Police and army bomb disposal teams need a tracked robot with an arm and a gripper, so that nobody has to walk up to a suspect object. It has to drive from the team's van into houses, trains and buses, climb stairs, and reach over seats and into car boots. There it grips the object, or its handle, and carries it out. The operator works by radio or fibre and sees only what the robot's cameras show. An emergency stop must halt all motion and make the firing output dead. Nothing on the arm may hang loose and catch on seats or door frames.

The robot rides in a van bay. Fittings that one person can take off quickly may be stowed apart. It works outdoors in rain, dust, frost and summer heat.

The maker is a builder of special vehicles. It has its own machining, sheet-metal, welding, printing, painting and assembly shops, and regular suppliers for castings, forgings, mouldings, gears, extrusions, heat treatment and electronics.

| Need | Target or limit |
|---|---|
| Volume | 60 a year |
| Stowed in the van bay | at most 950 x 450 x 850 mm |
| Width when driving | at most 450 mm |
| Mass, ready to run | 100 kg |
| Heaviest load, close to the vehicle | 37 kg |
| Load at full reach, in any direction | 8 kg |
| Reach from the arm's slewing axis | at least 1.4 m |
| Width of object gripped | 180 mm |
| Stairs | 45 degrees |
| Gap crossed | 500 mm |
| Speed on the flat | 3 km/h |
| Running time | 10 h at a mean 200 W, 26 V supply |
| Sealing | IP65 |
| Temperature | -20 to +60 C |

# The design

**A long vehicle in a short bay**

The gap and the bay contradict each other. To cross 500 mm, the tracks must reach more than 500 mm ahead of the mass centre and as far behind it, so the running gear has to be over a metre long. The bay allows 950 mm. One long fixed track each side therefore loses. I use four short tracks, each on a flipper that swings about its own drive wheel.

The axles stand 450 mm apart and each flipper measures 393 mm from wheel axle to tip axle. With the lower runs flat on the ground the flippers point down 18 degrees, and each tip axle lies 225 + 393 x cos 18° = 599 mm from the middle. Raised, they let the robot fold to 830 mm. The price is that no track touches the ground between the front and the rear flippers.

Two front flippers may have to lift the nose with a load aboard. I reckon with 115 kg of robot, which I come back to, and 37 kg of load. A quarter of that on each tip is 373 N, and 373 N x 0.393 m = 147 N m. A load held far out in front can put nearly all the weight on the front two, about 290 N m each. A 54 N m gearmotor through 18 and 60 teeth gives 180 N m; I rate it at 175, with 390 at peak. At peak the teeth carry 390 / 0.075 = 5.2 kN, so the gears are case-hardened steel.

The track motor could stand in the hull and drive through a second gear pair and a concentric shaft. I put it inside the hollow flipper sleeve instead. Left and right motors then lie back to back with 6 mm between them, and no gear pair is needed. The price is a motor that swings through 165 degrees, so its lead is coiled round it like a clock spring. The motor's 0.8 N m x 64 x 0.88 gives 45 N m at the wheel. At the cord line, 125.5 mm from the axle, that is 359 N a track, or 1,430 N for four. A 45 degree stair asks 115 x 9.81 x 0.707 = 798 N, and 1,054 N with 37 kg.

The sleeve's two thin bearings are 32 mm apart between centres, one in the hull side and one in a dowelled bracket. The hull side is 16 mm plate, deep enough for bearing and seal, with pockets that leave a 3 mm wall. A bent 3 mm skin joins the two sides.

The track is rubber over aramid cords. Its 37 cogs and the wheel's 21 gaps share a 37.55 mm pitch. Acetal rails carry the two long straight runs, and a bolt moves the flipper frame 4 mm either way for tension.

**An arm that folds past itself**

A reach of 1.4 m can't stow in one piece. I use links of 580 and 615 mm, with the upper arm on the right of the turret, so that the forearm folds past it. From turret axis to fingertip that gives about 1,585 mm.

At full stretch the pads are 1.5 m from the shoulder. With 10 kg, to leave margin over the 8 asked, the load makes 147 N m and the arm itself about 135, so 282 N m in all. The shoulder motor gives 0.8 N m x 4 (belt) x 160 (gear) x 0.7, about 360. The elbow sees about 134 N m of its 180, and the wrist about 33 of its 50.

With 37 kg the wrist can't hold the gripper level: 363 N x 0.3 m is 109 N m. The gripper must hang plumb, within about 0.7 m of the shoulder axis and 0.35 m of the elbow.

Solid-shaft planetary gearboxes would push the harness outside the joints, where it snags. Strain wave gears of 160:1 are hollow. Each has a crossed-roller bearing that takes the bending and a steel tube through its middle for the leads. Turret and forearm roll have frameless motors round that tube. Shoulder, elbow and wrist have belt motors beside it, which keeps those joints short along their axes. The turret has a size 32 gear under a 132 mm bearing, because it carries the overturning moment of the whole arm, while its drive is rated at only 150 N m.

The upper arm is a milled channel with a bonded lid. When it stands upright, the turret's 400 N m peak twists it. At the 86 mm waist the open channel would see about 490 MPa, far over the yield of 6061. Closed, it sees 400,000 / (2 x 4,400 x 2.5) = 18 MPa. The lid ends 330 mm from the shoulder. Beyond it the belt cover is only screwed on over foam, so the short open stretch there still needs a twist test.

**Holding on**

Two fingers on parallel links stay parallel from shut to 200 mm open. A ball screw pulls a crosshead against 30 mm levers on 95 mm links: 2,500 N / 2 x 30 / 95 is roughly 395 N a pad, less friction. The motor's brake holds the grip without power. On wet pads, with a friction of 0.28 and a factor of 2, that carries about 11 kg. Heavier things must have a handle of up to 25 mm, which locks into V notches behind the pads.

**Making sixty**

At 60 a year I don't want patterns or dies for housings whose bearing seats need machining anyway. Housings, wheels and arms are milled, round parts turned, and sheet laser-cut and bent. Walls stay open to a cutter from two to four sides, and inside corners take its radius. Only tracks (240 a year) and finger pads (120) get moulds, since rubber over cords or with ribs can't be cut from stock. The wedge-shaped camera pod and the cable trough are printed in PA12.

Motors, gear sets, bearings, drives, cameras, radio and packs are bought. Main structure is 6061, highly loaded running gear and links 7075, and the wheel shafts 42CrMo4.

**Leads, stop and service**

Power runs from drive to drive along the arm, with one data bus. Each lead of that trunk has its own plug, of 6 mm at most at the arm's end, so it passes the hollow joints singly. The turret turns 205 degrees each way, and its bundle lies loose in a trough, where it can twist. Each camera has its own coax.

The stop button drops the contactor, cuts the firing module's supply and opens the drives' torque-off line, so the spring brakes close. The pan-tilt camera hangs on the logic supply, which stays on, and its head could go on moving. So the same line also opens a relay in the computer that feeds this camera. The price is its picture; the other five cameras stay on. The head has no brakes, but its worm gears lock themselves, and its own weight pulls with only 0.52 kg x 9.81 x 0.01 m = 0.05 N m.

The hull goes together first: sleeves into their bearings, then brackets, then seals from outside. Flippers and tracks follow, then the turret drive, and the deck with cradle and batteries. The arm comes last, from the turret outward, with the harness threaded at each joint. The gripper comes off whole by four screws. Covers seal on foam squeezed from 1.5 to 1 mm by spacers; other seams are bedded in sealant.

**Check against the brief**

- Stowed size: met, 830 x 400 x 765 mm of 950 x 450 x 850, with both plug-in cameras and the antennas taken off.
- Width: met, 400 mm of 450 over the tracks.
- Mass: missed. Hull 46, flippers 4 x 9, turret 12.9, upper arm 7.9, elbow 4.3, forearm 3.3, wrist 2.6 and gripper 1.5 add up to about 115 kg. The four driven flippers alone are 36 kg of it.
- 37 kg close in: met by joint torque, with the gripper plumb and a handle to hold. At 0.5 m from the shoulder and 0.3 m from the elbow, load and arm ask at most 182 + 135 = 317 of 360 N m and 109 + 44 = 153 of 180. Missed without a handle, where the pads carry about 11 kg: I ask the buyer whether a sling may serve; if not, the grip must press harder. Level, the wrist stops at about 16 kg.
- 8 kg at full reach: met ahead and behind with the flippers down. Missed to the side, where I estimate tipping at 6 kg and the computer stops at 4.5.
- Reach: met, 1,585 mm of 1,400. Grip: met, 200 mm of 180.
- Nothing loose on the arm: met as drawn. The leads run inside it, but for some 20 mm of the gripper camera's coax, held short behind the camera.
- Radio or fibre: a mesh radio and a fibre link are aboard; range is to be tested.
- Stairs: drive force met while all four tracks pull; two alone give 717 N at rated torque, short of 798, and need their peak. A flipper's flat run is 269 mm and the edges of 200 mm steps at 45 degrees lie 283 mm apart, so grip on the edges and balance are to be tested. If a flipper drops between edges, its flat run must grow past 283 mm. With more than 10 kg the computer lays the flippers down before driving, because on its wheels alone, I estimate, 37 kg in the gripper tips it forward at 5 degrees.
- Gap: missed at a slow, level crossing. The tips lie 599 mm out, but each flipper's ground run only begins at 330 mm, so it bridges 599 - 330 = 269 mm before that end hangs free. Whether working the flippers brings the robot over 500 mm is to be tested.
- Speed: 75 rpm idle x 0.125 m radius is about 3.5 km/h, which leaves a seventh for the drop under load. To be tested.
- Running time: met at 20 C with new packs, 2 x 26 V x 40 Ah / 200 W = 10.4 h. Missed in frost or with aged packs: only 4% is spare, and lithium-ion cells lose more to either. How much, to be tested.
- Emergency stop: to be tested for tracks, flippers, arm, gripper, camera head and firing output. The head must stay still once its supply is cut. The button is on the robot's tail; a stop at the operator's desk isn't in the model yet; before release it must be added, and cut all that the button cuts.
- IP65 and temperature: to be tested. The packs' own heat at +60 C must be worked out first, since lithium-ion cells are commonly limited to 60 C on discharge. The coiled track leads need a life test too.
- Volume: suits the processes above; not costed.

**What comes next**

None of this is in the model that follows yet; all of it holds up its release.

1. Upper arm: beyond the bonded lid the belt cover must sit metal on metal, with dowels and screws worked out for the turret's peak.
2. Side load: a motor-driven prop must swing out beyond the track on each side, its reach worked out for 8 kg.
3. Mass: I ask the buyer whether 115 kg plus what 2, 4 and 5 add may stand; if not, flippers and hull must lose the excess.
4. Gap: the 660 mm between the ground runs needs a support that lowers, and more mass. I ask the buyer whether a board laid by the arm will do.
5. Running time: I ask him whether spare packs may be put in midway, as many as the test with cold, aged packs calls for; if not, the packs must grow, and the mass with them.

design.py (build123d, millimetres) builds the pieces and their assembly, and ends with product, the parts list, where each made piece names the folder of its shop programs. Part 1 of 5:

FILE: design.py
"""Tracked bomb disposal robot: four track flippers, a six-axis arm and a parallel gripper. The front is -x."""
from collections import defaultdict, namedtuple
from contextlib import contextmanager
from math import acos, asin, atan2, cos, degrees, hypot, pi, radians, sin, sqrt, tan

from build123d import *


# ---------------------------------------------------------------- pose, degrees
FLIPPER_ANGLE = {"front left": 25, "front right": 29, "rear left": 70, "rear right": 71}
UPPER_ARM_ANGLE, FOREARM_ANGLE, ROLL_ANGLE, GRIPPER_ANGLE, LINK_ANGLE = 29, 11.5, 12, -17, 5

# ---------------------------------------------------------------- hull
AXLE_X, AXLE_Z, HULL_Y, DECK_Z = 225, 143, 120, 230
SKIN, SKIN_BEND, SIDE_IN, SIDE_TOP, SIDE_WALL = 3, 4, 104, 226, 3
BELLY_Z, KEEL_Z, END_X = 91, 59, 332  # inside of the skin
HULL_LINE = [(122, BELLY_Z), (180, KEEL_Z), (266, KEEL_Z), (END_X, 142), (END_X, SIDE_TOP)]
SKIN_SCREWS = [(0, 0.25), (0, 0.8), (2, 0.5), (3, 0.5), (4, 0.2), (4, 0.75)]  # facet, and how far along it
RIM_Y = 111  # line of the screws in the edges of the hull sides
POST_X, PLINTH_X, LID_X = (24, 304), (-160, -232, -304), (-90, -24, 90, 160, 232)
PLINTH_END, PLINTH_RAMP, PLINTH_TOP, PLINTH_UNDER, PLINTH_PILOT, GASKET_LAP = -112, 38, 252, 243, 116, 8
DRIVE_PADS, DRIVE_Z, DRIVE_SEAT, DRIVE_PITCH = (-44, 44), 168, 111, 64  # servo drives on the hull sides
TRAY, TRAY_T, TRAY_SCREWS = (170, 200), 5, (60, 50)
COMPUTER_AT, BOARD_AT, CONTACTOR_AT, COMBINER_AT, SWITCH_AT, TURRET_DRIVE_AT = (-44, 0), (42, 0), (44, -79), (44, 79), (-44, -80), (-44, 80)
POWER_BOARD, NODE_BOARD, BOARD_T, BOARD_EDGE, STANDOFF = (76, 110), (44, 56), 1.6, 4, 6
TERMINALS = {"plus": (0, -26), "minus": (0, 26), "front left": (-17, -48), "rear left": (17, -48), "front right": (-17, 48), "rear right": (17, 48), "arm": (-26, -17), "turret": (-26, 17), "logic": (16, 27), "coil": (16, -29),
             "computer": (-31, 5.5), "switch": (-31, -6), "left lamp": (-21, -6), "right lamp": (-21, 5.5), "key": (31, 20), "on lamp": (32, 8), "ready lamp": (32, -4), "stop": (32, -18),
             "firing": (32, -31), "enable": (32, 32)}  # on the power board
# Bought electric units and their keyed sockets (x, y, diameter): in the top, or in the long side where y is half the width. base: the height at which the unit begins on its piece
Unit = namedtuple("Unit", "width height sockets base", defaults=[0])
POLE_PLUG, BUS_PLUG, SMALL_PLUG = 6, 5.5, 4  # each lead of the arm has a plug of its own, which passes the hollow shafts beside the other leads
UNITS = {"Computer": Unit(122, 42, {name: (27, 16 * k - 40, 9) for k, name in enumerate(("network", "front camera", "arm bus", "supply", "rear camera", "hull bus"))}
                          | {name: (34, 16 * k - 32, SMALL_PLUG) for k, name in enumerate(("mast camera", "elbow camera", "wrist camera", "gripper camera", "stop"))}),
         "Battery combiner": Unit(40, 34, {"plus 1": (-21, 4, 9), "minus 1": (-11, 4, 9), "plus 2": (-1, 4, 9), "minus 2": (9, 4, 9), "charge": (20, 4, 8), "plus": (-20, -12, 10.5), "minus": (-8, -12, 10.5), "logic": (3, -12, 8), "bus in": (12, -12, 6.5), "bus out": (20.5, -12, 6.5)}),
         "Contactor": Unit(38, 40, {"in": (-9, 3, 10.5), "out": (9, 3, 10.5), "coil": (0, -6, 6)}),
         "Network switch": Unit(36, 20, {name: (12 * (k // 2) - 18, 11 - 10 * (k % 2), 7.5) for k, name in enumerate(("radio", "computer", "supply", "port 1", "port 2", "port 3", "port 4"))}),
         "Firing module": Unit(36, 20, {"bus": (-15, 0, 6.5), "firing": (0, 0, 6.5), "lamp": (15, 0, 6.5), "supply": (8, -10, 5)}),
         "Brake chopper": Unit(52, 22, {"plus": (-6, 0, POLE_PLUG), "minus": (6, 0, POLE_PLUG)}),
         "Twin servo drive": Unit(52, 22, {"track": (20, -26, 10), "flipper": (9.5, -26, 8), "supply": (-1, -26, 10), "bus in": (-11.5, -26, 6.5), "bus out": (-20, -26, 6.5)}),
         "Servo drive": Unit(36, 22, {"plus in": (-20, -4, POLE_PLUG), "minus in": (-20, 4, POLE_PLUG), "bus in": (-12, 0, BUS_PLUG), "plus out": (20, 4, POLE_PLUG), "minus out": (20, -4, POLE_PLUG), "bus out": (12, 0, BUS_PLUG),
                                      "motor": (7.5, -11.5, 9), "brake": (-2, 12, SMALL_PLUG), "encoder": (7.5, 12, SMALL_PLUG), "branch 1": (-17, -13, BUS_PLUG), "branch 2": (-5, -12, BUS_PLUG)}),
         "Fuse holder": Unit(14, 16, {"in": (10, 0, POLE_PLUG), "out": (-10, 0, POLE_PLUG)}),
         "Small servo drive": Unit(28, 12, {"plus in": (-12, -8, SMALL_PLUG), "minus in": (-12, 0, SMALL_PLUG), "bus in": (-12, 8, BUS_PLUG), "plus out": (-4, -8, SMALL_PLUG), "minus out": (-4, 0, SMALL_PLUG), "bus out": (-4, 8, BUS_PLUG),
                                            "motor": (4, -8, 6.5), "branch": (4, 8, BUS_PLUG), "brake": (12, -5, SMALL_PLUG), "encoder": (12, 5, SMALL_PLUG)}),
         "Wrist motor": Unit(20, 12, {"plus in": (-7, -10, SMALL_PLUG), "minus in": (-1, -10, SMALL_PLUG), "bus in": (6, -10, BUS_PLUG),
                                      "plus out": (-10, 10, SMALL_PLUG), "minus out": (-4, 10, SMALL_PLUG), "bus out": (3, 10, BUS_PLUG), "encoder": (10, 10, SMALL_PLUG)}, 66),
         "Tool servo drive": Unit(28, 16, {"plus in": (11, 8, SMALL_PLUG), "minus in": (11, 0, SMALL_PLUG), "bus in": (11, -8, BUS_PLUG), "roll": (1, 0, 6.5), "grip": (-10, 0, 6.5)})}
SOCKET_DEPTH = 3
PANEL_T, PANEL_Z, CAMERA_Z, CAMERA_NECK = 2, (146, 225), 203, 24
STOP_AT, KEY_AT, RATING_PLATE, LAMP_RING = (-83, 180), (88, 174), (66, 104, 192, 222), (54, 36)
SOCKETS_LARGE, FIRING_AT, CHARGE_AT = [(-35, 168), (29, 166)], (-61, 160), (60, 160)
SOCKETS_SMALL, PILOT_LAMPS = [(-80, 210), (-56, 209)], [(-42, 192), (37, 192), (0, 158)]
LAMPS, EYE_Y, EYE_ALONG, EYE_PLATE = [(-60, CAMERA_Z), (60, CAMERA_Z)], 56, 0.55, 5
CHOPPER_ALONG = 0.5  # the brake chopper lies on the skin under the nose, which cools it

# ---------------------------------------------------------------- corner drives; z runs outward from the hull's middle
MODULE, GEAR_TEETH, PINION_TEETH, BACKLASH = 2.5, 60, 18, 0.12
KEYWAY, PINION_HUB = (6, 2.8), (32, 112)  # DIN 6885, for a key of 6 x 6
PINION_X = -MODULE * (GEAR_TEETH + PINION_TEETH) / 2
GEAR_Z, GEAR_WEB, GEAR_CIRCLE, GEAR_RIM, SLEEVE_COLLAR = (87, 101), (89, 94), 92, 130, 80
SLEEVE_D, SLEEVE_BEARING, SLEEVE_SEAL = 75, (75, 95, 10), (75, 87, 5)
BRACKET_Z, ACTUATOR_Z, ACTUATOR_D, ACTUATOR_PILOT, ACTUATOR_CIRCLE, PINION_BORE = (70, 82), 76, 80, 50, 68, 19
BRACKET_LEGS, BRACKET_DOWELS, DOWEL_SLIP = [(92, 0), (-71, 52), (-71, -52)], [(-83, 43), (-83, -43)], 5.05
GEARMOTOR_Z, GEARMOTOR_D, GEARMOTOR_CIRCLE, SQUARE, SHAFT_SEAL = 110, 62, 52, 13, (17, 25, 4)
GEARMOTOR_CAP, GLAND = (40, 14), (41, 43, 6)  # the encoder's cap; the lead's swivel elbow: radius, z and half width
GEARMOTOR_RATIO, GEARMOTOR_ROTOR, GEARMOTOR_SUN = 64, (36, 18, 52), (12, 84)  # the rotor's diameter and ends; the sun shaft's diameter, and where it meets the planet carrier
COIL, COIL_START, COIL_CLIP = 510, 62, (-45, 46)  # the length of each track motor's coiled lead, where the coil begins, and its clip
SLEEVE_END, ARM_CIRCLE, STUB_PILOT, STUB_START = 126, 54, 30, 120

# ---------------------------------------------------------------- flippers
FLIPPER, ROLLER_REACH, ROLLER_ANGLE, FLIPPER_RANGE = 393, 160, -31, (-85, 80)
ROLLER = (ROLLER_REACH * cos(radians(ROLLER_ANGLE)), ROLLER_REACH * sin(radians(ROLLER_ANGLE)))
TRACK_Y, TRACK_W, BAND, LUG, LUGS, LUG_ROOT, LUG_TIP = 170, 60, 7, 14, 37, 26, 16
COG_R, COG_W, WHEEL_GAPS, GAP_WALL, CORD_PLY = 6, 22, 21, 2.5, (56, 1)  # cogs and cords inside the track; along the cords, cogs and gaps both have a pitch of 37.55
WHEEL_R, IDLER_R, RIM_W, RIM_IN, SPOKES, SPOKE_W, SPOKE_DEPTH, HUB_R = 122, 57, 30, 110, 14, 4, 18, 44
HUB_Z, HUB_BEARINGS, CAP_Z, CAP_D, CAP_CIRCLE, CAP_RECESS = (157, 193), (157, 173), (191, 196), 68, 57, 36
ARM_OUT, STUB_FLANGE, FRAME_T, FRAME_BOSS, TONGUE, TONGUE_W, CLAMP_SCREWS, CLAMP_T = 138, 146, 20, 24, (146, 222), 20, (154, 172, 190), 5
TENSION_BOLT = 50  # sets the frame 4 each way
SLOT_END, DISC_HOLES, DISC_CIRCLE, DISC_HOLE, DISC_WEB, DISC_RIM, DISC_BOSS, DISC_OUT, IDLER_AXLE = 262, 6, 72, 22, (17, 20.5), 5, (26, 22.5), 28, 36
RAIL_W, RAIL_H, RAIL_GROOVE, RAIL_SEAT = 44, 32.7, (28, 22), 9
Rail = namedtuple("Rail", "length pitch")
UPPER_RAIL, LOWER_RAIL = Rail(240, 200), Rail(160, 100)

# ---------------------------------------------------------------- battery cradle and payload
BATTERY, BATTERY_X, BATTERY_PITCH, SHELF_T, POST = (304, 205, 72), 18, 78, 3, (20, 13, 75)
HOOD_T, HOOD_BEND, HOOD_X, HOOD_SKIRT = 2, 3, (14, 318), 310
HOOD_Z = DECK_Z + BATTERY_PITCH + POST[2]
DOCK_X, DOCK_TOP, DOCK_WALL, DOCK_SCREWS, HOLDER_SCREWS = (-50, 14), 352, 3, (-18, 80), [(-38, 262), (-38, 300)]
BRIDGE_T, BRIDGE_SCREWS = 3, [(-131, y) for y in (-75, 0, 75)]
SOCKET_SCREWS, DECK_HOLE, LEAD_HOLE, PACK_LEAD, TIE_ROD, PACK_GUIDE, GUIDE_Y = 22, (-22, 54), 30, 6, 180, (260, 12, 2.5), 92
RUNNER, RUNNER_Y, RUNNER_PLAY, RUNNER_SCREWS, LATCH = (10, 6), 88, 0.3, (26, 304), 3  # the packs slide on runners and latch behind the rear posts
PAYLOAD_X, PAYLOAD_TUBE, PAYLOAD_Z, PAYLOAD_BANDS, PAYLOAD_CAP, PAYLOAD_FEET = (84, 294), (80, 100, 3, 8), 443, (128, 230), 10, 28
MODULE_SCREWS, PAYLOAD_SOCKET, PAYLOAD_LIP = [(x, z) for x in (150, 202) for z in (-22, 22)], 24, 8
FIBRE_SOCKET = -24  # the same hole in the front cap takes a vent

# ---------------------------------------------------------------- arm
TURRET_X, TURRET_Z, NECK_D, NECK_SEAM, NECK_CIRCLE, HUB_D, HUB_TOP, COLLAR_TOP, RADIAL_Z = -230, 314, 150, 297, 134, 134, 323, 330, 317
COLLAR_CIRCLE, COLLAR_ANGLES, COLLAR_DOWELS, COLLAR_HOLE_DEPTH = 98, (0, 50, 125, 220, 270, 310), (25, 242), 12
TROUGH, TROUGH_Z, TROUGH_ANGLES = (46, 10, 2), (-40, -21), (24, 156, 204, 336)  # under the turret's tube: half length, half width and wall; floor and rim, from the end shield
SHOULDER_X, SHOULDER_Z, BARREL_R, TURRET_BACK, TURRET_TOP, TURRET_SIDES = -298, 400, 70, -186, 90, (-62, 47)
LID_BACK, LID_OUT, CAP_OUT, MODULE_OUT = -160, -78, -100, -105
LEFT_LID_SCREWS = [(61, 0), (30, -54), (30, 54), (-40, 78), (-152, 85), (-155, 0), (-152, -62), (-60, -62)]
RIGHT_LID_SCREWS = [(-56, 85.5), (-120, 85.5), (-181.5, 76), (-181.5, -50), (-120, -62), (-58, -62)]
SPEAKER_AT, SPEAKER_SCREWS, NODE_AT, NODE_SCREWS = (-10, 18), [(-38, 41), (-38, -41), (25, 41), (25, -41)], (-93, 27), (34, 47)
PTZ_AT, PTZ_SCREWS, PTZ_SOCKET, TILT_H, RADIO_AT, RADIO_SCREWS, PORT_X, PORT_H = (-96, -34), (34, 20), (40, 14, 34), 132, (0, -28), (23, 28), -170, 36
PAN_TOP = 61  # the lens swings over the pan drum when the camera looks straight down
PTZ_RELIEF = 1  # the camera stands so far to the left that its head pans clear of the upper arm, and its socket overhangs the lid
PORT_SIDE, PORT_SCREWS, PORT_SOCKET, PORT_LEAD = 32, [(-4, 10), (14, 22)], (2, -19), -5  # the socket looks to the right, where its plug has room
PORT_VENT = (2, -7.5)  # hull and arm breathe through a membrane in the port's floor, above the wading line
PTZ_LEAD, RADIO_LEAD, BELT_ROOM_HOLE, SHOULDER_DRIVE_AT, SHOULDER_CLIP = -20.5, -14, (-75, 59), (-126, 58), (-135, -55, 24)
CONTACT, CONTACT_FLOOR = (8, 11, 4.5, 6.5), 3  # the sealed socket under each plug-in camera: thread, head, height and depth
RING_CORD, RING_GLAND, RING_Z = 2, (1.5, 2.7), 3  # an O-ring on each camera's spigot, squeezed by a quarter: its groove's depth and width, and its place
ANTENNA_LEAN = ((-13, -11), (0, -12), (13, -7))  # sideways and backward
UPPER_ARM, ARM_SIDES, ARM_HUB, ARM_WAIST, ELBOW_R, ARM_FLOOR, ARM_LID, BELT_COVER_X, BELT_COVER_OUT = 580, (54, 108), 51, 43, 58, 4, 3, 330, 126
COVER_SCREWS, DUCT_SCREWS, DUCT_OUT, DUCT_HOLE = (350, 425, 520), (-135, -85), 138, -173
ARM_WALL, ARM_BOX, ARM_LIP, HUB_SEAM, ELBOW_DRIVE_AT, ELBOW_DRIVE_Z = 3.5, (52, 344), 10, 54, (388, 0), 63
FUSE_AT = (388, 39)
ARM_FLAT = 60  # the taper stops short of the elbow, to give the vise two parallel faces
PLATE_SCREWS, PLATE_T = (18, 39), 4
SHOULDER_Y, ELBOW_Y, WRIST_Y, ROLL_X = 51, 36, 1, 135  # output faces of the gears
ELBOW_SIDES, ELBOW_FRONT, ELBOW_BARREL, ELBOW_COVER, ACCESSORY_T, FLANGE_T, FLANGE_SCREW = (-54, 39), 62, 54, 6, 12, 8, 32
ELBOW_SCREWS, ACCESSORY_SCREWS, RED_SOCKET = [(55, 47), (55, -35), (0, -49.5), (-49.5, 0), (-20, 49.5)], [(22, -4), (-28, -4)], (-22, 32)
FOOT_SCREWS, FOOT_H, POST_AT, POST_SPIGOT = [(30, 21), (30, -21), (-22, 21), (-22, -21)], 32, 2, (28, 14)
FOREARM, FOREARM_D, FOREARM_WALL, TUBE_X, SPIGOT, ROLL_NECK, ROLL_COLLAR, CAN_D = 615, 72, 4, (196, 406), 30, 76, 82, 62
NOSE_D, NOSE, NOSE_BEARING = 78, 53, 42  # the sleeve ahead of the collar holds a second bearing for the forearm's bending
HEAD_R, HEAD_SIDES, HEAD_CIRCLE, HEAD_PILOT, HEAD_CAP_CIRCLE, SIDE_R, SIDE_OUT, SIDE_LID = 39, (-44, 43), 56, 46, 70, 37, -74, 4
HEAD_ANGLES, HEAD_CABLES, SIDE_SCREWS = (0, 60, 120, 240, 300), [(-27, 6.5), (-27, -6.5)], [(x, y) for x in (-135, -45) for y in (-31, 31)]
WRIST_X, WRIST_H, WRIST_W, WRIST_LID = (-85, 92), 39, 43, 3
WRIST_SCREWS = [(x, y) for x in (-58, 10, 78) for y in (-35, 35)]
POD_SCREWS, POD_TOP, POD_W, POD_EYE = (20, 52), 73, 25, 57
ROLL_BODY, ROLL_FLANGE, ROLL_CIRCLE, ROLL_BACK = 58, 73, 66, 44
ROOM_Y, ROOM_FLOOR, WELL_FLOOR, TOOL_DRIVE_X = 31, 8, -35, -58.5  # the wrist's room, and the well behind the pitch gear
SLIP_RING, SLIP_X, SLIP_ROTOR, SLIP_LEAD = (22, 12, 7), (51, 74, 77), 31, (25, 140)  # outside, rotor and bore; back, shoulder and front; the rotor's flange; radius and angle of the fixed lead
# The grip motor lies beside the pitch gear, and turns the spindle through the hollow roll actuator
GRIP_MODULE, GRIP_TEETH, GRIP_GEAR_X, GRIP_ANGLE, GRIP_KEYWAY = 1, (22, 40), (38.5, 43), 213, (2, 1)  # pinion and wheel; DIN 6885, for a key of 2 x 2
GRIP_MOTOR_D, GRIP_MOTOR_X, GRIP_CIRCLE, GRIP_SHAFT, GRIP_HEX, GRIP_SOCKET = 22, (-68, 32), 16, 6, 5, 5.15
GRIP_BRACKET, GRIP_FOOT, GRIP_FEET = (24, 36), 5, (3.5, 10.5)
TOOL_X, TOOL_FLANGE, TOOL_CIRCLE, TOOL_ANGLES, TOOL_PILOT = 99, (60, 105), 50, (65, 115, 245, 295), 42  # the screws stand clear of the cheeks, so that the gripper comes off whole
PALM_X, PALM_H, CHEEK, CHEEK_SCREWS, GRIP_CAMERA = (110, 120), 11.2, 6.8, (23.5, 34), [(140, -22), (140, 22)]
PIVOT, FOLLOW, LINK, LINK_H, FINGER, FINGER_FACE, PAD, OPENING = (155, 40), (-10, 17), 95, 22, 72, -17, (40, 3.75), 200
NOTCH, RIB = [(14, 0), (25, 9), (32, 0)], (5, 1.25)  # a V behind each pad, which locks round a handle; pitch and height of the pad's ribs
LEVER, LINK_MID = 30, 12  # the levers stand square to the spindle at this angle, which gives 380 N a pad on small things
LINK_RANGE = [degrees(asin((gap / 2 - PIVOT[1] - FINGER_FACE + PAD[1]) / LINK)) for gap in (0.06, OPENING)]
CROSSHEAD_X, WING, SPINE = (-20, -8, 8), (24, 7), (8, 3)  # back, hub and front; the wings' reach and half thickness; width and depth of the cheeks' grooves
NUT_D, NUT_THREAD, NUT_X, SPINDLE_D = 19.5, 17, (-34.5, -20, -12.5), 10  # ball nut with a nose M17 x 1: its back, shoulder and front
SPINDLE_FLANGE, SPINDLE_BEARING, SPINDLE_SCREWS = (32, 107), (26, 80), [(x, y) for x in (-11.5, 11.5) for y in (-6, 6)]

# ---------------------------------------------------------------- joint drives; z = 0 is the output face, the gear lies below it
Input = namedtuple("Input", "shaft bore bearing outside width wall tube tube_wall seal foot foot_r seat pulley pinion stator rotor motor can_circle brake brake_circle retainer_circle")
Gear = namedtuple("Gear", "size od circle count screw screw_length thread bearing length spline cup ring boss pilot boss_circle boss_screw boss_length out_circle out_screw input")
BIG = Input(25, 19, "6805", 37, 7, 8, 17, 1.5, 21, 18, 43, 16, 60, 15, 80, 50, 22, 88, 64, 56, 52)
SMALL = Input(15, 11.5, "6802", 24, 5, 6, 10, 1, 13, 16, 28, 10, 30, 12, 50, 32, 20, 56, 46, 38, 38)
# Gear sets and output bearings are ordered with these rims and bores, the two larger ones a little slimmer than the catalogue's 135 and 110
G40 = Gear(40, 132, 120, 16, 5, 75, 11.5, 24, 49, 17, 102, 92, 66, 32, 50, 8, 20, 72, 8, BIG)
G32 = Gear(32, 106, 96, 16, 4, 60, 11, 20, 40, 14, 82, 76, 54, 26, 40, 8, 20, 62, 6, BIG)
G20 = Gear(20, 70, 62, 16, 3, 45, 9.5, 14, 29, 8, 51, 48, 33, 16, 24, 5, 12, 38, 5, SMALL)
SLEW = G32._replace(od=132, circle=120, screw=5, screw_length=25, thread=10, ring=92, out_circle=72)  # the turret's: size 32 under a bearing as wide as the shoulder's
RATIO, PROUD, RECESS, BELT_PITCH, BELT_W = 160, 4, 3, 5, 9
CASE_FLANGE, WAVE_Z, RETAINER_T, LONG_FOOT, GEAR_FIT, GEAR_ROOM = 6, 4, 1.5, 58, 0.03, 0.8
LONG_BELT, SHORT_BELT, BELT_SET = 171.9, 113.1, 1.5  # centres of the belts 450-5M and 425-5M, and how far a motor slides each way
HUB_FLAT, MOTOR_FLAT = {25: 11.6, 15: 7.2}, 3.5  # pulleys and brake hubs slide cold onto a flat, with a retaining compound that a puller parts
Motor = namedtuple("Motor", "d length circle screw face")
SHOULDER_MOTOR, ELBOW_MOTOR, WRIST_MOTOR = Motor(66, 66, 46, 4, 0), Motor(60, 45, 46, 4, 4), Motor(40, UNITS["Wrist motor"].base, 30, 3, -4)

# ---------------------------------------------------------------- standard parts
CLEAR = {3: 3.4, 4: 4.5, 5: 5.5, 6: 6.6, 8: 9}
CAP_HEAD, BUTTON_HEAD = {3: 5.5, 4: 7, 5: 8.5, 6: 10, 8: 13}, {3: 5.7, 4: 7.6, 5: 9.5, 6: 10.5, 8: 14}
SINK = {3: 6, 4: 8, 5: 10, 6: 11, 8: 15}
KEY = {3: 2.5, 4: 3, 5: 4, 6: 5, 8: 6}
PITCH = {3: 0.5, 4: 0.7, 5: 0.8, 6: 1, 8: 1.25}
BEARINGS = {"6005": (25, 47, 12, 32), "6002": (15, 32, 9, 20.4), "6805": (25, 37, 7, 28.8), "6802": (15, 24, 5, 17.9), "6900": (10, 22, 6, 13.8), "61811": (55, 72, 9, 62), "61815": (*SLEEVE_BEARING, 81)}
LEAD_IN, HEAD_DROP, PRESS, BOND, CUT = 0.5, 0.3, 0.02, 0.05, Mode.SUBTRACT  # BOND: the gap for retaining compound
RING_FIT, PIN_FIT = 0.01, 0.03  # shafts in bearings are k5; holes for pressed pins are reamed small
FOAM, GASKET, SPACER = 1.5, 1, {3: 5, 4: 6, 6: 9}  # closed-cell EPDM, squeezed by a third down to the spacers round the screws
CLIP_H, SLIT = 8, 0.2  # bushes and grommets are slit, and go round their leads after the plugs have passed
XY, YZ, XZ = Plane.XY, Plane.YZ, Plane.XZ  # XZ: its normal is -y
ZX = Plane((0, 0, 0), x_dir=(1, 0, 0), z_dir=(0, 1, 0))  # its y is -z
ZY = Plane((0, 0, 0), x_dir=(0, 0, 1), z_dir=(-1, 0, 0))
MIDDLE, SMA = ((0, 0),), 6.35  # the thread of an SMA antenna, 1/4-36


# ================================================================ sketches and features
def polar(r, angle, at=(0, 0)):
    return at[0] + r * cos(radians(angle)), at[1] + r * sin(radians(angle))


def circle_of(d, count, start=0, at=(0, 0)):
    return [polar(d / 2, start + 360 * k / count, at) for k in range(count)]


def corners(x, y, at=(0, 0)):
    return [(at[0] + i * x, at[1] + j * y) for i in (-1, 1) for j in (-1, 1)]


def outline(points, r=0):
    """A polygon with round corners; a point's third number is its own radius."""
    edges, ends = [], []
    for k, point in enumerate(points):
        before, here, after = (Vector(*p[:2]) for p in (points[k - 1], point, points[(k + 1) % len(points)]))
        radius, u, v = point[2] if len(point) > 2 else r, (before - here).normalized(), (after - here).normalized()
        half = acos(u.dot(v)) / 2
        ends.append((here + u * (radius / tan(half)), here + (u + v).normalized() * (radius / sin(half) - radius), here + v * (radius / tan(half)), radius))
    for k, (a, middle, b, radius) in enumerate(ends):
        if (a - ends[k - 1][2]).length > 1e-6:
            edges.append(Edge.make_line(ends[k - 1][2], a))
        if radius:
            edges.append(Edge.make_three_point_arc(a, middle, b))
    face = Face(Wire(edges))
    return face if face.normal_at().Z > 0 else -face


def rectangle(x0, x1, y0, y1, r=0):
    return outline([(x0, y0), (x1, y0), (x1, y1), (x0, y1)], r)


def tangents(circles):
    """The outward direction of each straight of a band laid anticlockwise round circles (x, y, r); a negative r lies outside it."""
    return [degrees(atan2(b[1] - a[1], b[0] - a[0]) - acos((a[2] - b[2]) / hypot(b[0] - a[0], b[1] - a[1]))) for a, b in zip(circles, [*circles[1:], circles[0]])]


def wrap(circles, grow=0):
    """The face inside such a band."""
    circles, edges = [(x, y, r + grow) for x, y, r in circles], []
    ways = tangents(circles)
    for k, (x, y, r) in enumerate(circles):
        sweep = (ways[k] - ways[k - 1]) % 360 - 360 * (r < 0)
        after = circles[(k + 1) % len(circles)]
        edges.append(Edge.make_three_point_arc(*(polar(r, ways[k - 1] + sweep * t, (x, y)) for t in (0, 0.5, 1))))
        edges.append(Edge.make_line(polar(r, ways[k], (x, y)), polar(after[2], ways[k], after)))
    return Face(Wire(edges))


def disc(d, at=(0, 0)):
    return Face(Wire.make_circle(d / 2, Plane((*at, 0))))


def strip(line, t, r):
    """The section of a sheet that lies to the right of a line, bent at inside radius r."""
    inner, outer = [(*line[0], 0)], []
    ways = [atan2(b[1] - a[1], b[0] - a[0]) for a, b in zip(line, line[1:])]
    for k, point in enumerate(line):
        a, b = ways[max(k - 1, 0)], ways[min(k, len(ways) - 1)]
        turn = (b - a + pi) % (2 * pi) - pi
        radii = (0, 0) if not turn else (r, r + t) if turn > 0 else (r + t, r)
        inner[k:] = [(*point, radii[0])]
        outer.append((*polar(t / cos(turn / 2), degrees(a + turn / 2) - 90, point), radii[1]))
    return outline(inner + outer[::-1])


def pad(face, z0, z1, on=XY, mode=Mode.ADD, bevel=(0, 0)):
    """Extrudes a sketch from z0 to z1; bevel breaks the edges of the lower and the upper end."""
    low, high = sorted((z0, z1))
    solids = []
    for one in face.faces():
        solid = Solid.extrude(Pos(0, 0, low) * one, (0, 0, high - low))
        for size, end in zip(bevel, (0, -1)):
            if size:
                solid = solid.chamfer(size, None, solid.faces().sort_by(Axis.Z)[end].outer_wire().edges())
        solids.append(on * solid)
    add(solids, mode=mode)


def pocket(face, z0, z1, on=XY):
    pad(face, z0, z1, on, CUT)


def boss(d, z0, z1, at=MIDDLE, on=XY, mode=Mode.ADD):
    with Locations(*(on.location * Pos(x, y, (z0 + z1) / 2) for x, y in at)):
        Cylinder(d / 2, abs(z1 - z0), mode=mode)


def holes(d, z0, z1, at=MIDDLE, on=XY):
    boss(d, z0, z1, at, on, CUT)


def tapped(d, face, way, screwed_in, at, on=XY):
    """Blind tapped holes, drilled on past the screw's tip; way is 1 or -1 along the plane's normal."""
    holes(d, face, face + way * round(screwed_in + 3.2 * PITCH[d] + 0.6), at, on)


def sunk(d, top, seat, bottom, at, on=XY):
    """Counterbored clearance holes."""
    holes(SINK[d], top, seat, at, on)
    holes(CLEAR[d], seat, bottom, at, on)


def countersunk(d, top, bottom, on):
    """For ISO 10642, with the head a little below the face."""
    mouth, r = 1.12 * d + HEAD_DROP, CLEAR[d] / 2
    spun([(0, top + 1), (mouth + 1, top + 1), (r, top - mouth + r), (r, bottom), (0, bottom)], on=on, mode=CUT)


def spun(points, at=MIDDLE, on=XY, mode=Mode.ADD):
    solid = Solid.revolve(Face(Wire.make_polygon([(r, 0, z) for r, z in points])), 360, Axis.Z)
    add([on * (Pos(x, y) * solid) for x, y in at], mode=mode)


def seat(d, mouth, floor, at=MIDDLE, on=XY):
    """A bore with a lead-in at its mouth."""
    lead = mouth + LEAD_IN * (1 if floor > mouth else -1)
    spun([(0, mouth), (d / 2 + LEAD_IN, mouth), (d / 2, lead), (d / 2, floor), (0, floor)], at, on, CUT)


def turned(start, outside, inside=(), edge=LEAD_IN, at=MIDDLE, on=XY):
    """A round body from z = start: outside and inside are steps (diameter, z where it ends). Outer edges are broken."""
    def steps(rows):
        return [(d / 2, z) for (d, end), begin in zip(rows, (start, *(row[1] for row in rows))) for z in (begin, end)]
    points = steps(outside) + steps(inside or [(0, outside[-1][1])])[::-1]
    profile = []
    for k, (r, z) in enumerate(points):
        u, v = (Vector(p[0] - r, p[1] - z) for p in (points[k - 1], points[(k + 1) % len(points)]))
        size = min(edge, 0.4 * u.length, 0.4 * v.length) if r and v.cross(u).Z > 0 else 0
        profile += [(r + w.X * size, z + w.Y * size) for w in (u.normalized(), v.normalized())] if size else [(r, z)]
    spun(profile, at, on)


def hexagon(flats):
    return outline(circle_of(flats / cos(pi / 6), 6))


def spur(teeth, module=MODULE):
    """Involute teeth of 20 degrees, one centred on +x."""
    pitch = module * teeth / 2
    base, root, tip = pitch * cos(radians(20)), pitch - 1.25 * module, pitch + module
    involute = lambda r: degrees(tan(acos(base / r)) - acos(base / r))
    half = lambda r: 90 / teeth - degrees(BACKLASH / 2 / pitch) + involute(pitch) - involute(max(r, base))
    low = max(base, root)
    radii, edges = [low + (tip - low) * (k / 4) ** 1.5 for k in range(5)], []
    for k in range(teeth):
        a = 360 * k / teeth
        for side in (-1, 1):
            edges.append(Edge.make_spline([Vector(polar(r, a + side * half(r))) for r in radii]))
            if low > root:
                edges.append(Edge.make_line(polar(root, a + side * half(low)), polar(low, a + side * half(low))))
        edges.append(Edge.make_three_point_arc(*(polar(tip, a + side * half(tip)) for side in (-1, 0, 1))))
        edges.append(Edge.make_three_point_arc(*(polar(root, a + t) for t in (half(low), 180 / teeth, 360 / teeth - half(low)))))
    face = Face(Wire.combine(edges)[0])
    return face if face.normal_at().Z > 0 else -face


# ================================================================ standard parts
def make_screw(kind, d, length):
    with BuildPart() as part:
        shank = [(0, -length), (0.39 * d, -length), (d / 2, 0.11 * d - length)]
        if kind == "Cap":
            r, top = CAP_HEAD[d] / 2, d
            spun(shank + [(d / 2, 0), (r, 0), (r, 0.9 * d), (0.9 * r, d), (0, d)])
        elif kind == "Button":
            r, top = BUTTON_HEAD[d] / 2, 0.55 * d
            spun(shank + [(d / 2, 0), (r, 0), (r, 0.15 * top), (0.78 * r, 0.66 * top), (0.44 * r, top), (0, top)])
        else:
            top = 0
            spun(shank + [(d / 2, -0.62 * d), (1.12 * d, 0), (0, 0)])
        pocket(hexagon(KEY[d] * (1 if kind == "Cap" else 0.8)), top - 0.4 * d, top)
    return part.part


def make_ring(bore, outside, width, edge=0.3):
    with BuildPart() as part:
        turned(0, [(outside, width)], [(bore, width)] if bore else (), edge)
    return part.part


def make_cable_bush(bore, outside, length):
    with BuildPart() as part:
        turned(0, [(outside, length)], [(bore, length)], 0.2)
        pocket(rectangle(0, outside, -SLIT / 2, SLIT / 2), 0, length)
    return part.part


def make_o_ring(spigot):
    with BuildPart() as part:
        Torus(spigot / 2 - RING_GLAND[0] + RING_CORD / 2, RING_CORD / 2)
    return part.part


def ring_groove(spigot, end):
    depth, width = RING_GLAND
    pocket(disc(2 * spigot) - disc(spigot - 2 * depth), end + RING_Z - width / 2, end + RING_Z + width / 2)


def make_bearing_ring(name, outer):
    bore, outside, width, split = BEARINGS[name]
    return make_ring(split + 0.2, outside, width) if outer else make_ring(bore, split, width)


def make_nut(d, flats, height):
    with BuildPart() as part:
        pad(hexagon(flats), 0, height)
        holes(d, 0, height)
    return part.part


def make_tie_rod_nut():
    with BuildPart() as part:
        pad(hexagon(10), 0, 5.2)
        spun([(0, 5.2), (4.7, 5.2), (4.7, 6.3), (4, 7), (0, 7)])
        holes(6, 0, 7)
    return part.part


def make_tension_bolt():
    with BuildPart() as part:
        pad(hexagon(13), 0, 5.3)
        turned(-TENSION_BOLT, [(8, 0)])
    return part.part


def make_tie_rod():
    with BuildPart() as part:
        turned(-TIE_ROD, [(6, 0)])
    return part.part


def make_standoff():
    with BuildPart() as part:
        pad(hexagon(5.5), 0, STANDOFF)
        boss(3, -3, 0)
        holes(3, 0.8, STANDOFF)
    return part.part


def make_cable_clip():
    with BuildPart() as part:
        pad(rectangle(-8, 8, -8, 8, 1), 0, 1.5)
        pad(outline([(-7.5, 1.5, 0), (7.5, 1.5, 0), (7.5, CLIP_H + 7.5), (-7.5, CLIP_H + 7.5)], 7), -2, 2, YZ)
        holes(12, -2, 2, [(0, CLIP_H)], YZ)
    return part.part


def gasket(face, d, screws):
    """At its free thickness; its holes are a little small, and keep the spacers captive."""
    with BuildPart() as part:
        pad(face, 0, FOAM)
        holes(SPACER[d] - 0.4, 0, FOAM, screws)
    return part.part


# ================================================================ hull
def hull_facets():
    """Both ends of each flat of the skin, from the middle of the belly to the top of the tail."""
    line = [(0, BELLY_Z), *HULL_LINE]
    return list(zip(line, line[1:]))


def on_facet(facet, along, end=1):
    """A place on the skin's inner face: z points out of the hull, y across it."""
    (x0, z0), (x1, z1) = hull_facets()[facet]
    return Plane((end * (x0 + (x1 - x0) * along), 0, z0 + (z1 - z0) * along), x_dir=(x1 - x0, 0, end * (z1 - z0)), z_dir=(end * (z1 - z0), 0, x0 - x1))


def hull_line():
    return [(-x, z) for x, z in HULL_LINE[::-1]] + HULL_LINE


def at_axles(points):
    return [(end * (AXLE_X + x), AXLE_Z + y) for end in (-1, 1) for x, y in points]


def make_hull_side():
    """x along the hull, y up, z outward."""
    skin_side = HULL_Y - SIDE_WALL
    with BuildPart() as part:
        pad(outline([(x, z, 0 if z == SIDE_TOP else SKIN_BEND + SKIN * (z == BELLY_Z)) for x, z in hull_line()]), SIDE_IN, HULL_Y)
        # pockets that leave a rim, the bearing bosses and the pads
        half = [(118, BELLY_Z + 13), (168, AXLE_Z - 30), (168, AXLE_Z + 32), (128, AXLE_Z + 32), (128, SIDE_TOP - 19)]
        pocket(outline(half + [(-x, z) for x, z in half[::-1]], 8.5), SIDE_IN, skin_side)
        for end in (-1, 1):
            pocket(outline([(end * x, y) for x, y in ((246, 207), (319, 207), (319, 156), (281, 156))], 6.5), SIDE_IN, skin_side)
            pocket(outline([(end * x, y) for x, y in ((238, 73), (260, 73), (305, 130), (281, 130), (268, 104), (238, 87))], 4.5), SIDE_IN, skin_side)
        drive_screws = [(x + side * DRIVE_PITCH / 2, DRIVE_Z) for x in DRIVE_PADS for side in (-1, 1)]
        for x in DRIVE_PADS:  # each drive's whole base lies on the wall, which cools it
            pad(Pos(x, DRIVE_Z) * unit_base("Twin servo drive"), DRIVE_SEAT, skin_side)
        tapped(4, DRIVE_SEAT, 1, 4, drive_screws)
        # the flipper's bearing goes in from inside, and its seal from outside
        axles, seal_z = at_axles(MIDDLE), SIDE_IN + SLEEVE_BEARING[2]
        seat(SLEEVE_BEARING[1] - PRESS, SIDE_IN, seal_z, axles)
        seat(SLEEVE_SEAL[1], HULL_Y, seal_z, axles)
        tapped(6, SIDE_IN, 1, 9, at_axles(BRACKET_LEGS))
        holes(DOWEL_SLIP, SIDE_IN, SIDE_IN + 11, at_axles(BRACKET_DOWELS))
        tapped(6, SIDE_TOP, -1, 12, [(end * x, -RIM_Y) for end in (-1, 1) for x in (*PLINTH_X, *LID_X[:2])], ZX)
        for end in (-1, 1):
            for facet, along in SKIN_SCREWS:
                tapped(4, 0, -1, 7, [(0, 0)], Plane(Rot(-90, 0, 0) * Pos(0, -RIM_Y, 0) * on_facet(facet, along, end).location))
    return part.part


def panel_holes(z0, z1):
    for d, at in ((CAMERA_NECK, [(0, CAMERA_Z)]), (22, [STOP_AT]), (19, [KEY_AT, *SOCKETS_LARGE]), (16, [CHARGE_AT]), (14, [FIRING_AT]), (12, SOCKETS_SMALL), (8, PILOT_LAMPS)):
        holes(d + 0.3, z0, z1, at, YZ)


def chopper_screws():
    return [(0, side * DRIVE_PITCH / 2) for side in (-1, 1)]


def make_hull_skin():
    with BuildPart() as part:
        pad(strip(hull_line(), SKIN, SKIN_BEND), -HULL_Y, HULL_Y, XZ)
        for end in (-1, 1):
            for facet, along in SKIN_SCREWS:
                holes(5, 0, SKIN, [(0, -RIM_Y), (0, RIM_Y)], on_facet(facet, along, end))
        holes(CLEAR[8], 0, SKIN, [(0, -EYE_Y), (0, EYE_Y)], on_facet(3, EYE_ALONG))
        holes(CLEAR[4], BELLY_Z - SKIN, BELLY_Z, corners(*TRAY_SCREWS))
        holes(CLEAR[4], 0, SKIN, chopper_screws(), on_facet(3, CHOPPER_ALONG, -1))
        panel_holes(END_X, END_X + SKIN)
        holes(CAMERA_NECK + 0.3, -END_X - SKIN, -END_X, [(0, CAMERA_Z)], YZ)
        holes(19.3, -END_X - SKIN, -END_X, LAMPS, YZ)
    return part.part


def panel_screws():
    return [(side * RIM_Y, on_facet(facet, along).origin.Z) for facet, along in SKIN_SCREWS if facet == 4 for side in (-1, 1)]


def make_rear_panel():
    face = END_X + SKIN
    with BuildPart() as part:
        pad(rectangle(-HULL_Y, HULL_Y, *PANEL_Z, 3), face, face + PANEL_T, YZ)
        panel_holes(face, face + PANEL_T)
        holes(5, face, face + PANEL_T, panel_screws(), YZ)
    return part.part


def make_rating_plate():
    face = END_X + SKIN + PANEL_T
    with BuildPart() as part:
        pad(rectangle(*RATING_PLATE, 1.5), face, face + 0.8, YZ)
    return part.part


def make_eye_plate():  # spreads the pull of the towing eyes and carries the firing module
    with BuildPart() as part:
        pad(rectangle(-18, 18, -EYE_Y - 18, EYE_Y + 18, 6), -EYE_PLATE, 0)
        holes(CLEAR[8], -EYE_PLATE, 0, [(0, -EYE_Y), (0, EYE_Y)])
        holes(4, -EYE_PLATE, 0, [(0, side * DRIVE_PITCH / 2) for side in (-1, 1)])
    return part.part


def deck_screws():
    return [(x, side * RIM_Y) for x in (*LID_X, *POST_X) for side in (-1, 1)]


def dock_screws():
    return [(DOCK_SCREWS[0] + x, side * DOCK_SCREWS[1]) for x in (-18, 18) for side in (-1, 1)]


def make_deck_lid():
    with BuildPart() as part:
        pad(rectangle(PLINTH_END + 0.5, END_X + SKIN, -HULL_Y, HULL_Y, 2), SIDE_TOP + GASKET, DECK_Z)
        holes(CLEAR[6], SIDE_TOP, DECK_Z, deck_screws())
        holes(LEAD_HOLE, SIDE_TOP, DECK_Z, [DECK_HOLE])  # for the battery leads
        holes(CLEAR[5], SIDE_TOP, DECK_Z, dock_screws())
        holes(CLEAR[4], SIDE_TOP, DECK_Z, runner_screws())
    return part.part


def make_deck_gasket():
    return gasket(rectangle(PLINTH_END - GASKET_LAP, END_X + SKIN, -HULL_Y, HULL_Y, 2) - rectangle(PLINTH_END + GASKET_LAP, END_X - 6, -SIDE_IN + 2, SIDE_IN - 2, 6), 6, deck_screws())


def make_deck_bridge():  # carries the front of the gasket
    with BuildPart() as part:
        pad(rectangle(PLINTH_END - 27, PLINTH_END + 12, 0.3 - SIDE_IN, SIDE_IN - 0.3, 1), SIDE_TOP - BRIDGE_T, SIDE_TOP)
        holes(CLEAR[4], SIDE_TOP - BRIDGE_T, SIDE_TOP, BRIDGE_SCREWS)
    return part.part


def make_lead_grommet():
    with BuildPart() as part:
        turned(SIDE_TOP - 2, [(LEAD_HOLE + 7, SIDE_TOP + GASKET), (LEAD_HOLE + 2.4, DECK_Z + 5)], at=[DECK_HOLE])
        holes(PACK_LEAD, SIDE_TOP - 2, DECK_Z + 5, corners(6, 6, DECK_HOLE))
        pocket(Compound([Pos(DECK_HOLE) * Rot(0, 0, a) * rectangle(9, LEAD_HOLE, -SLIT / 2, SLIT / 2) for a in range(45, 360, 90)]), SIDE_TOP - 2, DECK_Z + 5)
    return part.part


def make_turret_deck():
    nose, turret = -END_X - SKIN, [(TURRET_X, 0)]
    with BuildPart() as part:
        pad(outline([(nose, SIDE_TOP), (PLINTH_END, SIDE_TOP), (PLINTH_END, DECK_Z), (PLINTH_END - PLINTH_RAMP, PLINTH_TOP), (nose + 16, PLINTH_TOP), (nose, PLINTH_TOP - 16)]), -HULL_Y, HULL_Y, XZ)
        pocket(rectangle(nose + 12, PLINTH_END - 28, -SIDE_IN + 2, SIDE_IN - 2, 12), SIDE_TOP, PLINTH_UNDER)
        pocket(rectangle(PLINTH_END - GASKET_LAP, PLINTH_END, -HULL_Y, HULL_Y), SIDE_TOP, SIDE_TOP + GASKET)  # the gasket runs on under the seam
        seat(PLINTH_PILOT, PLINTH_TOP, PLINTH_UNDER, turret)
        holes(CLEAR[6], PLINTH_UNDER, PLINTH_TOP, circle_of(NECK_CIRCLE, 8, 22.5, turret[0]))
        sunk(6, PLINTH_TOP, PLINTH_TOP - 8, SIDE_TOP, [(x, side * RIM_Y) for x in PLINTH_X for side in (-1, 1)])
        tapped(4, SIDE_TOP, 1, 7, BRIDGE_SCREWS)
    return part.part


def pair(at, pitch):
    return [(at[0] - pitch / 2, at[1]), (at[0] + pitch / 2, at[1])]


def board_holes(size, at=(0, 0)):
    return corners(size[0] / 2 - BOARD_EDGE, size[1] / 2 - BOARD_EDGE, at)


def make_electronics_tray():
    with BuildPart() as part:
        pad(rectangle(-TRAY[0] / 2, TRAY[0] / 2, -TRAY[1] / 2, TRAY[1] / 2, 6), 0, TRAY_T)
        holes(4, 0, TRAY_T, corners(*TRAY_SCREWS))
        holes(4, 0, TRAY_T, [p for at in (CONTACTOR_AT, COMBINER_AT, SWITCH_AT, TURRET_DRIVE_AT) for p in pair(at, DRIVE_PITCH)] + corners(32, 56, COMPUTER_AT))
        holes(3, 0, TRAY_T, board_holes(POWER_BOARD, BOARD_AT))
        pocket(Pos(BOARD_AT) * rectangle(-32, 32, -42, 42, 8), 0, TRAY_T)
    return part.part


def make_board(size, pegs=()):
    with BuildPart() as part:
        pad(rectangle(-size[0] / 2, size[0] / 2, -size[1] / 2, size[1] / 2, 2), 0, BOARD_T)
        holes(3.2, 0, BOARD_T, board_holes(size))
        if pegs:
            holes(3, 0, BOARD_T, pegs)
    return part.part


def make_power_board():
    return make_board(POWER_BOARD)


def make_node_board():
    return make_board(NODE_BOARD, pair((0, 22.9), 10.7))  # for the pegs of a Micro-Fit 3.0 header


def socket_plane(name, socket):
    """The floor of a unit's socket; z points out of it."""
    width, height, sockets, base = UNITS[name]
    x, y, _ = sockets[socket]
    mouth = Plane((x, y, base + height / 2 + 1), x_dir=(1, 0, 0), z_dir=(0, y, 0)) if abs(y) == width / 2 else Plane((x, y, base + height))
    return mouth.offset(-SOCKET_DEPTH)


def keyed_sockets(name):
    for socket, (_, _, d) in UNITS[name].sockets.items():
        pocket(disc(d) - rectangle(d / 2 - 0.7, d, -0.8, 0.8), 0, SOCKET_DEPTH, socket_plane(name, socket))


def unit_base(name):
    return rectangle(-DRIVE_PITCH / 2 - 5, DRIVE_PITCH / 2 + 5, -UNITS[name].width / 2, UNITS[name].width / 2, 3)


def make_footed_unit(name, hole=CLEAR[4]):
    width, height, *_ = UNITS[name]
    with BuildPart() as part:
        pad(unit_base(name), 0, 4)
        pad(disc(width) if name == "Contactor" else rectangle(5 - DRIVE_PITCH / 2, DRIVE_PITCH / 2 - 5, -width / 2, width / 2, 2), 4, height, bevel=(0, 1))
        holes(hole, 0, 4, pair((0, 0), DRIVE_PITCH))
        keyed_sockets(name)
    return part.part

def make_small_drive(name):
    width, height, *_ = UNITS[name]
    with BuildPart() as part:
        pad(rectangle(-24, 24, -width / 2, width / 2, 3), 0, 5)
        pad(rectangle(-16, 16, -width / 2, width / 2), 5, height, bevel=(0, 0.3))
        holes(CLEAR[3], 0, 5, pair((0, 0), 40))
        keyed_sockets(name)
    return part.part


def make_computer():
    width, height, *_ = UNITS["Computer"]
    with BuildPart() as part:
        pad(rectangle(-38, 38, -width / 2, width / 2, 3), 0, 4)
        pad(rectangle(-38, 38, -50, 50), 4, height)
        for x in range(-32, 17, 8):
            pocket(rectangle(x - 2, x + 2, -50, 50), height - 8, height)
        holes(CLEAR[4], 0, 4, corners(32, 56))
        keyed_sockets("Computer")
    return part.part


def make_panel_part(neck, head, height, depth, shape):
    """A socket, switch, lamp or camera; z = 0 is the panel's face."""
    with BuildPart() as part:
        if shape == "mushroom":
            turned(-depth, [(neck, 0), (head, 4), (neck - 4, 10), (head + 2, height)], edge=2.5)
        else:
            turned(-depth, [(neck, 0), (head, height)], edge=0.8)
        if shape == "camera":
            pad(rectangle(-LAMP_RING[0] / 2, LAMP_RING[0] / 2, -LAMP_RING[1] / 2, LAMP_RING[1] / 2, 10), 0, 1.5)
            boss(3, 1.5, 3, [polar(head / 2 + 5.5, side + a) for side in (0, 180) for a in range(-40, 41, 16)])
        if shape in ("lens", "camera"):
            holes(head - 8, height - 2, height)
            boss(head - 16, height - 2, height - 0.5)
        elif shape in ("cap", "tied cap"):
            holes(1.6, 3, height, circle_of(head, 12, 15))
            boss(4, height, height + 1.2)
            if shape == "tied cap":  # a strap from the cap's rivet to the flange
                pad(strip([(0, height), (-head / 2 - 16, height), (-head / 2 - 16, 1.2), (1 - head / 2, 1.2)], 0.8, height / 2 - 1.5), -1, 1, YZ)
        elif shape == "key":
            pocket(rectangle(-1, 1, -5, 5), height - 4, height)
    return part.part


def make_towing_eye():
    with BuildPart() as part:
        turned(-16, [(8, 0), (20, 6)])
        with Locations(Pos(0, 0, 18) * Rot(0, 90, 0)):
            Torus(14, 4)
    return part.part


# ================================================================ corner drives
def make_flipper_sleeve():
    inner, flange = BRACKET_Z[1] - SLEEVE_BEARING[2], (GEAR_WEB[1], GEAR_Z[1])
    with BuildPart() as part:
        turned(inner, [(SLEEVE_D + RING_FIT, BRACKET_Z[1]), (SLEEVE_COLLAR - 0.02, flange[0]), (104, flange[1]), (SLEEVE_COLLAR, SIDE_IN), (SLEEVE_D + RING_FIT, SLEEVE_END)], [(SLEEVE_D - 8, GEARMOTOR_Z), (STUB_PILOT, SLEEVE_END)])
        holes(6, *flange, circle_of(GEAR_CIRCLE, 8))
        holes(8, GEARMOTOR_Z, SLEEVE_END, circle_of(ARM_CIRCLE, 6))
        sunk(5, SLEEVE_END, SLEEVE_END - 7, GEARMOTOR_Z, circle_of(GEARMOTOR_CIRCLE, 6, 30))
    return part.part


def make_flipper_gear():
    with BuildPart() as part:
        pad(spur(GEAR_TEETH), *GEAR_Z)
        holes(GEAR_RIM, GEAR_Z[0], GEAR_WEB[0])
        holes(GEAR_RIM, GEAR_WEB[1], GEAR_Z[1])
        seat(SLEEVE_COLLAR, *GEAR_WEB[::-1])
        holes(CLEAR[6], *GEAR_WEB, circle_of(GEAR_CIRCLE, 8))
        holes(16, *GEAR_WEB, circle_of(110, 8, 22.5))
    return part.part


def keyway():
    return rectangle(0, PINION_BORE / 2 + KEYWAY[1], -KEYWAY[0] / 2, KEYWAY[0] / 2)


def make_flipper_pinion():
    with BuildPart() as part:
        pad(spur(PINION_TEETH), GEAR_Z[0] - 1, GEAR_Z[1] + 1)
        turned(GEAR_Z[1], [PINION_HUB])
        seat(PINION_BORE, GEAR_Z[0] - 1, PINION_HUB[1])
        pocket(keyway(), GEAR_Z[0] - 1, PINION_HUB[1])
    return part.part


def make_gear_bracket():
    (back, front), tail, waist, dowel, pinion = BRACKET_Z, BRACKET_LEGS[0], BRACKET_LEGS[1], BRACKET_DOWELS[0], [(PINION_X, 0)]
    with BuildPart() as part:
        pad(wrap([(*tail, 9), (0, 0, 54), (*waist, 9), (PINION_X, 0, 44), (waist[0], -waist[1], 9), (0, 0, 54)]), back, front)
        boss(16, front, SIDE_IN, [tail])
        for side in (-1, 1):
            pad(wrap([(waist[0], side * waist[1], 7.5), (dowel[0], side * dowel[1], 5.5)]), front, SIDE_IN)
        seat(SLEEVE_BEARING[1] - PRESS, front, front - SLEEVE_BEARING[2])
        holes(SLEEVE_BEARING[1] - 8, back, front)
        holes(ACTUATOR_D + 1, back, ACTUATOR_Z, pinion)
        seat(ACTUATOR_PILOT, ACTUATOR_Z, front, pinion)
        holes(CLEAR[5], back, front, circle_of(ACTUATOR_CIRCLE, 6, 30, pinion[0]))
        sunk(6, back, back + 8, SIDE_IN, BRACKET_LEGS)
        holes(5 - PIN_FIT, SIDE_IN - 11, SIDE_IN, BRACKET_DOWELS)
    return part.part


def make_flipper_actuator():
    with BuildPart() as part:
        turned(2, [(ACTUATOR_D - 6, 26), (ACTUATOR_D, ACTUATOR_Z), (ACTUATOR_PILOT, ACTUATOR_Z + 5)], [(0, 50), (40, ACTUATOR_Z + 5)])
        holes(5, ACTUATOR_Z - 10, ACTUATOR_Z, circle_of(ACTUATOR_CIRCLE, 6, 30))
    return part.part


def make_flipper_actuator_output():
    with BuildPart() as part:
        turned(50.1, [(39.9, ACTUATOR_Z + 6), (24, GEAR_Z[0] - 1), (PINION_BORE - BOND, PINION_HUB[1])])
        pad(rectangle(0, PINION_BORE / 2 + 2.5, -KEYWAY[0] / 2, KEYWAY[0] / 2), GEAR_Z[0] - 1, PINION_HUB[1] - 1)
    return part.part


def make_track_gearmotor():
    (r, z, half), (rotor, back, front) = GLAND, GEARMOTOR_ROTOR
    with BuildPart() as part:
        turned(3, [GEARMOTOR_CAP, (70, 56), (GEARMOTOR_D, GEARMOTOR_Z), (STUB_PILOT, GEARMOTOR_Z + 3)], [(0, back), (rotor, front), GEARMOTOR_SUN, (30, 92), (24, GEARMOTOR_Z + 3)])
        holes(5, GEARMOTOR_Z - 11, GEARMOTOR_Z, circle_of(GEARMOTOR_CIRCLE, 6, 30))
        pad(rectangle(-r - 5, -30, -half, half, 2), z - 5, z + 5)
    return part.part


def make_track_gearmotor_rotor():  # the three planetary stages between its shaft and the output are not drawn
    (rotor, back, front), (sun, carrier) = GEARMOTOR_ROTOR, GEARMOTOR_SUN
    with BuildPart() as part:
        turned(back + 0.05, [(rotor - 0.1, front - 0.05), (sun - 0.1, carrier)])
    return part.part


def make_track_gearmotor_output():
    with BuildPart() as part:
        turned(GEARMOTOR_SUN[1] + 0.05, [(29.9, 91.95), (23.9, GEARMOTOR_Z + 3)])
        pocket(rectangle(*[-SQUARE / 2 - 0.03, SQUARE / 2 + 0.03] * 2), 93, GEARMOTOR_Z + 3)
    return part.part


def make_wheel_shaft():
    with BuildPart() as part:
        turned(96, [(SHAFT_SEAL[0], CAP_Z[0]), (CAP_D - 0.04, CAP_Z[1])])
        pocket(disc(20) - rectangle(*[-SQUARE / 2, SQUARE / 2] * 2), 96, GEARMOTOR_Z + 5)
        holes(CLEAR[5], *CAP_Z, circle_of(CAP_CIRCLE, 6))
        holes(CAP_RECESS, CAP_Z[1] - 1, CAP_Z[1])
        holes(4.5, CAP_Z[1] - 3, CAP_Z[1], circle_of(28, 8))
    return part.part


def make_stub_axle():
    clip = HUB_BEARINGS[1] + BEARINGS["6005"][2]
    with BuildPart() as part:
        turned(STUB_START, [(STUB_PILOT - 0.02, ARM_OUT), (74, STUB_FLANGE), (30, HUB_Z[0]), (25 + RING_FIT, clip), (23.9, clip + 1.3), (25 + RING_FIT, clip + 4)], [(SHAFT_SEAL[1], STUB_START + SHAFT_SEAL[2]), (SHAFT_SEAL[0] + 1, clip + 4)])  # groove to DIN 471
        holes(CLEAR[8], ARM_OUT, STUB_FLANGE, circle_of(ARM_CIRCLE, 6))
    return part.part


# ================================================================ flippers; z = 0 is the middle of the track where a piece is symmetric
def make_drive_wheel():
    _, outside, width, _ = BEARINGS["6005"]
    half = 180 / SPOKES
    root = SPOKE_W / 2 / sin(radians(half))
    with BuildPart() as part:
        boss(2 * WHEEL_R, TRACK_Y - RIM_W / 2, TRACK_Y + RIM_W / 2)
        for side in (-1, 1):
            # each gap keeps a wall, inside and outside by turns, which guides the track by its cogs
            holes(2 * COG_R + 2, TRACK_Y + side * RIM_W / 2, TRACK_Y - side * (RIM_W / 2 - GAP_WALL), circle_of(2 * WHEEL_R, WHEEL_GAPS, 180)[side > 0::2])
            holes(2 * RIM_IN + 2, TRACK_Y + side * SPOKE_DEPTH / 2, TRACK_Y + side * RIM_W / 2)
        window = (outline([(root, 0), polar(130, -half, (root, 0)), polar(130, half, (root, 0))]) & disc(2 * RIM_IN)) - disc(2 * HUB_R)
        window = window.faces()[0].fillet_2d(4.5, window.vertices())
        pocket(Compound([Rot(0, 0, half * (2 * k + 1)) * window for k in range(SPOKES)]), *HUB_Z)
        boss(76, *HUB_Z)
        seat(outside - PRESS, HUB_Z[0], HUB_BEARINGS[0] + width)
        seat(CAP_D, HUB_Z[1], CAP_Z[0])
        seat(outside - PRESS, CAP_Z[0], HUB_BEARINGS[1])
        holes(41, *HUB_Z)
        tapped(5, CAP_Z[0], -1, 11, circle_of(CAP_CIRCLE, 6))
    return part.part


def make_flipper_arm():
    inner, outer = TRACK_Y - FRAME_T / 2, TRACK_Y + FRAME_T / 2
    with BuildPart() as part:
        pad(wrap([(0, 0, 46), (TONGUE[1] - 10, -10, 10), (TONGUE[1] - 10, 10, 10)]), SLEEVE_END, ARM_OUT)
        pad(rectangle(TONGUE[0] - 8, TONGUE[1], -20, 20, 10), ARM_OUT, inner)
        pad(rectangle(*TONGUE, -TONGUE_W / 2 + 0.05, TONGUE_W / 2 - 0.05, 3), inner, outer - 0.5)
        pocket(outline([(48, -29), (128, -19), (128, 19), (48, 29)], 7), ARM_OUT - 7, ARM_OUT)
        pocket(rectangle(TONGUE[0], TONGUE[1] - 8, -12, 12, 8), SLEEVE_END, inner - 10)
        seat(STUB_PILOT, ARM_OUT, SLEEVE_END)
        holes(CLEAR[8], SLEEVE_END, ARM_OUT, circle_of(ARM_CIRCLE, 6))
        tapped(8, outer - 0.5, -1, 15, [(x, 0) for x in CLAMP_SCREWS])
        tapped(8, TONGUE[1], -1, 20, [(0, TRACK_Y)], YZ)  # tension bolt
    return part.part


def track_circles(inset=0):
    return [(0, 0, WHEEL_R - inset), (*ROLLER, IDLER_R - inset), (FLIPPER, 0, IDLER_R - inset)]


def rail_places():
    """Each rail's seat on the frame: z points at the track, x along it."""
    _, lower, upper = tangents(track_circles())
    along = ((lower, ((ROLLER[0] + FLIPPER) / 2, ROLLER[1] / 2)), (upper, polar(UPPER_RAIL.length / 2 + 54, upper + 90, (FLIPPER, 0))))
    return [Plane(polar(FRAME_BOSS, way, at), x_dir=polar(1, way + 90), z_dir=polar(1, way)) for way, at in along]
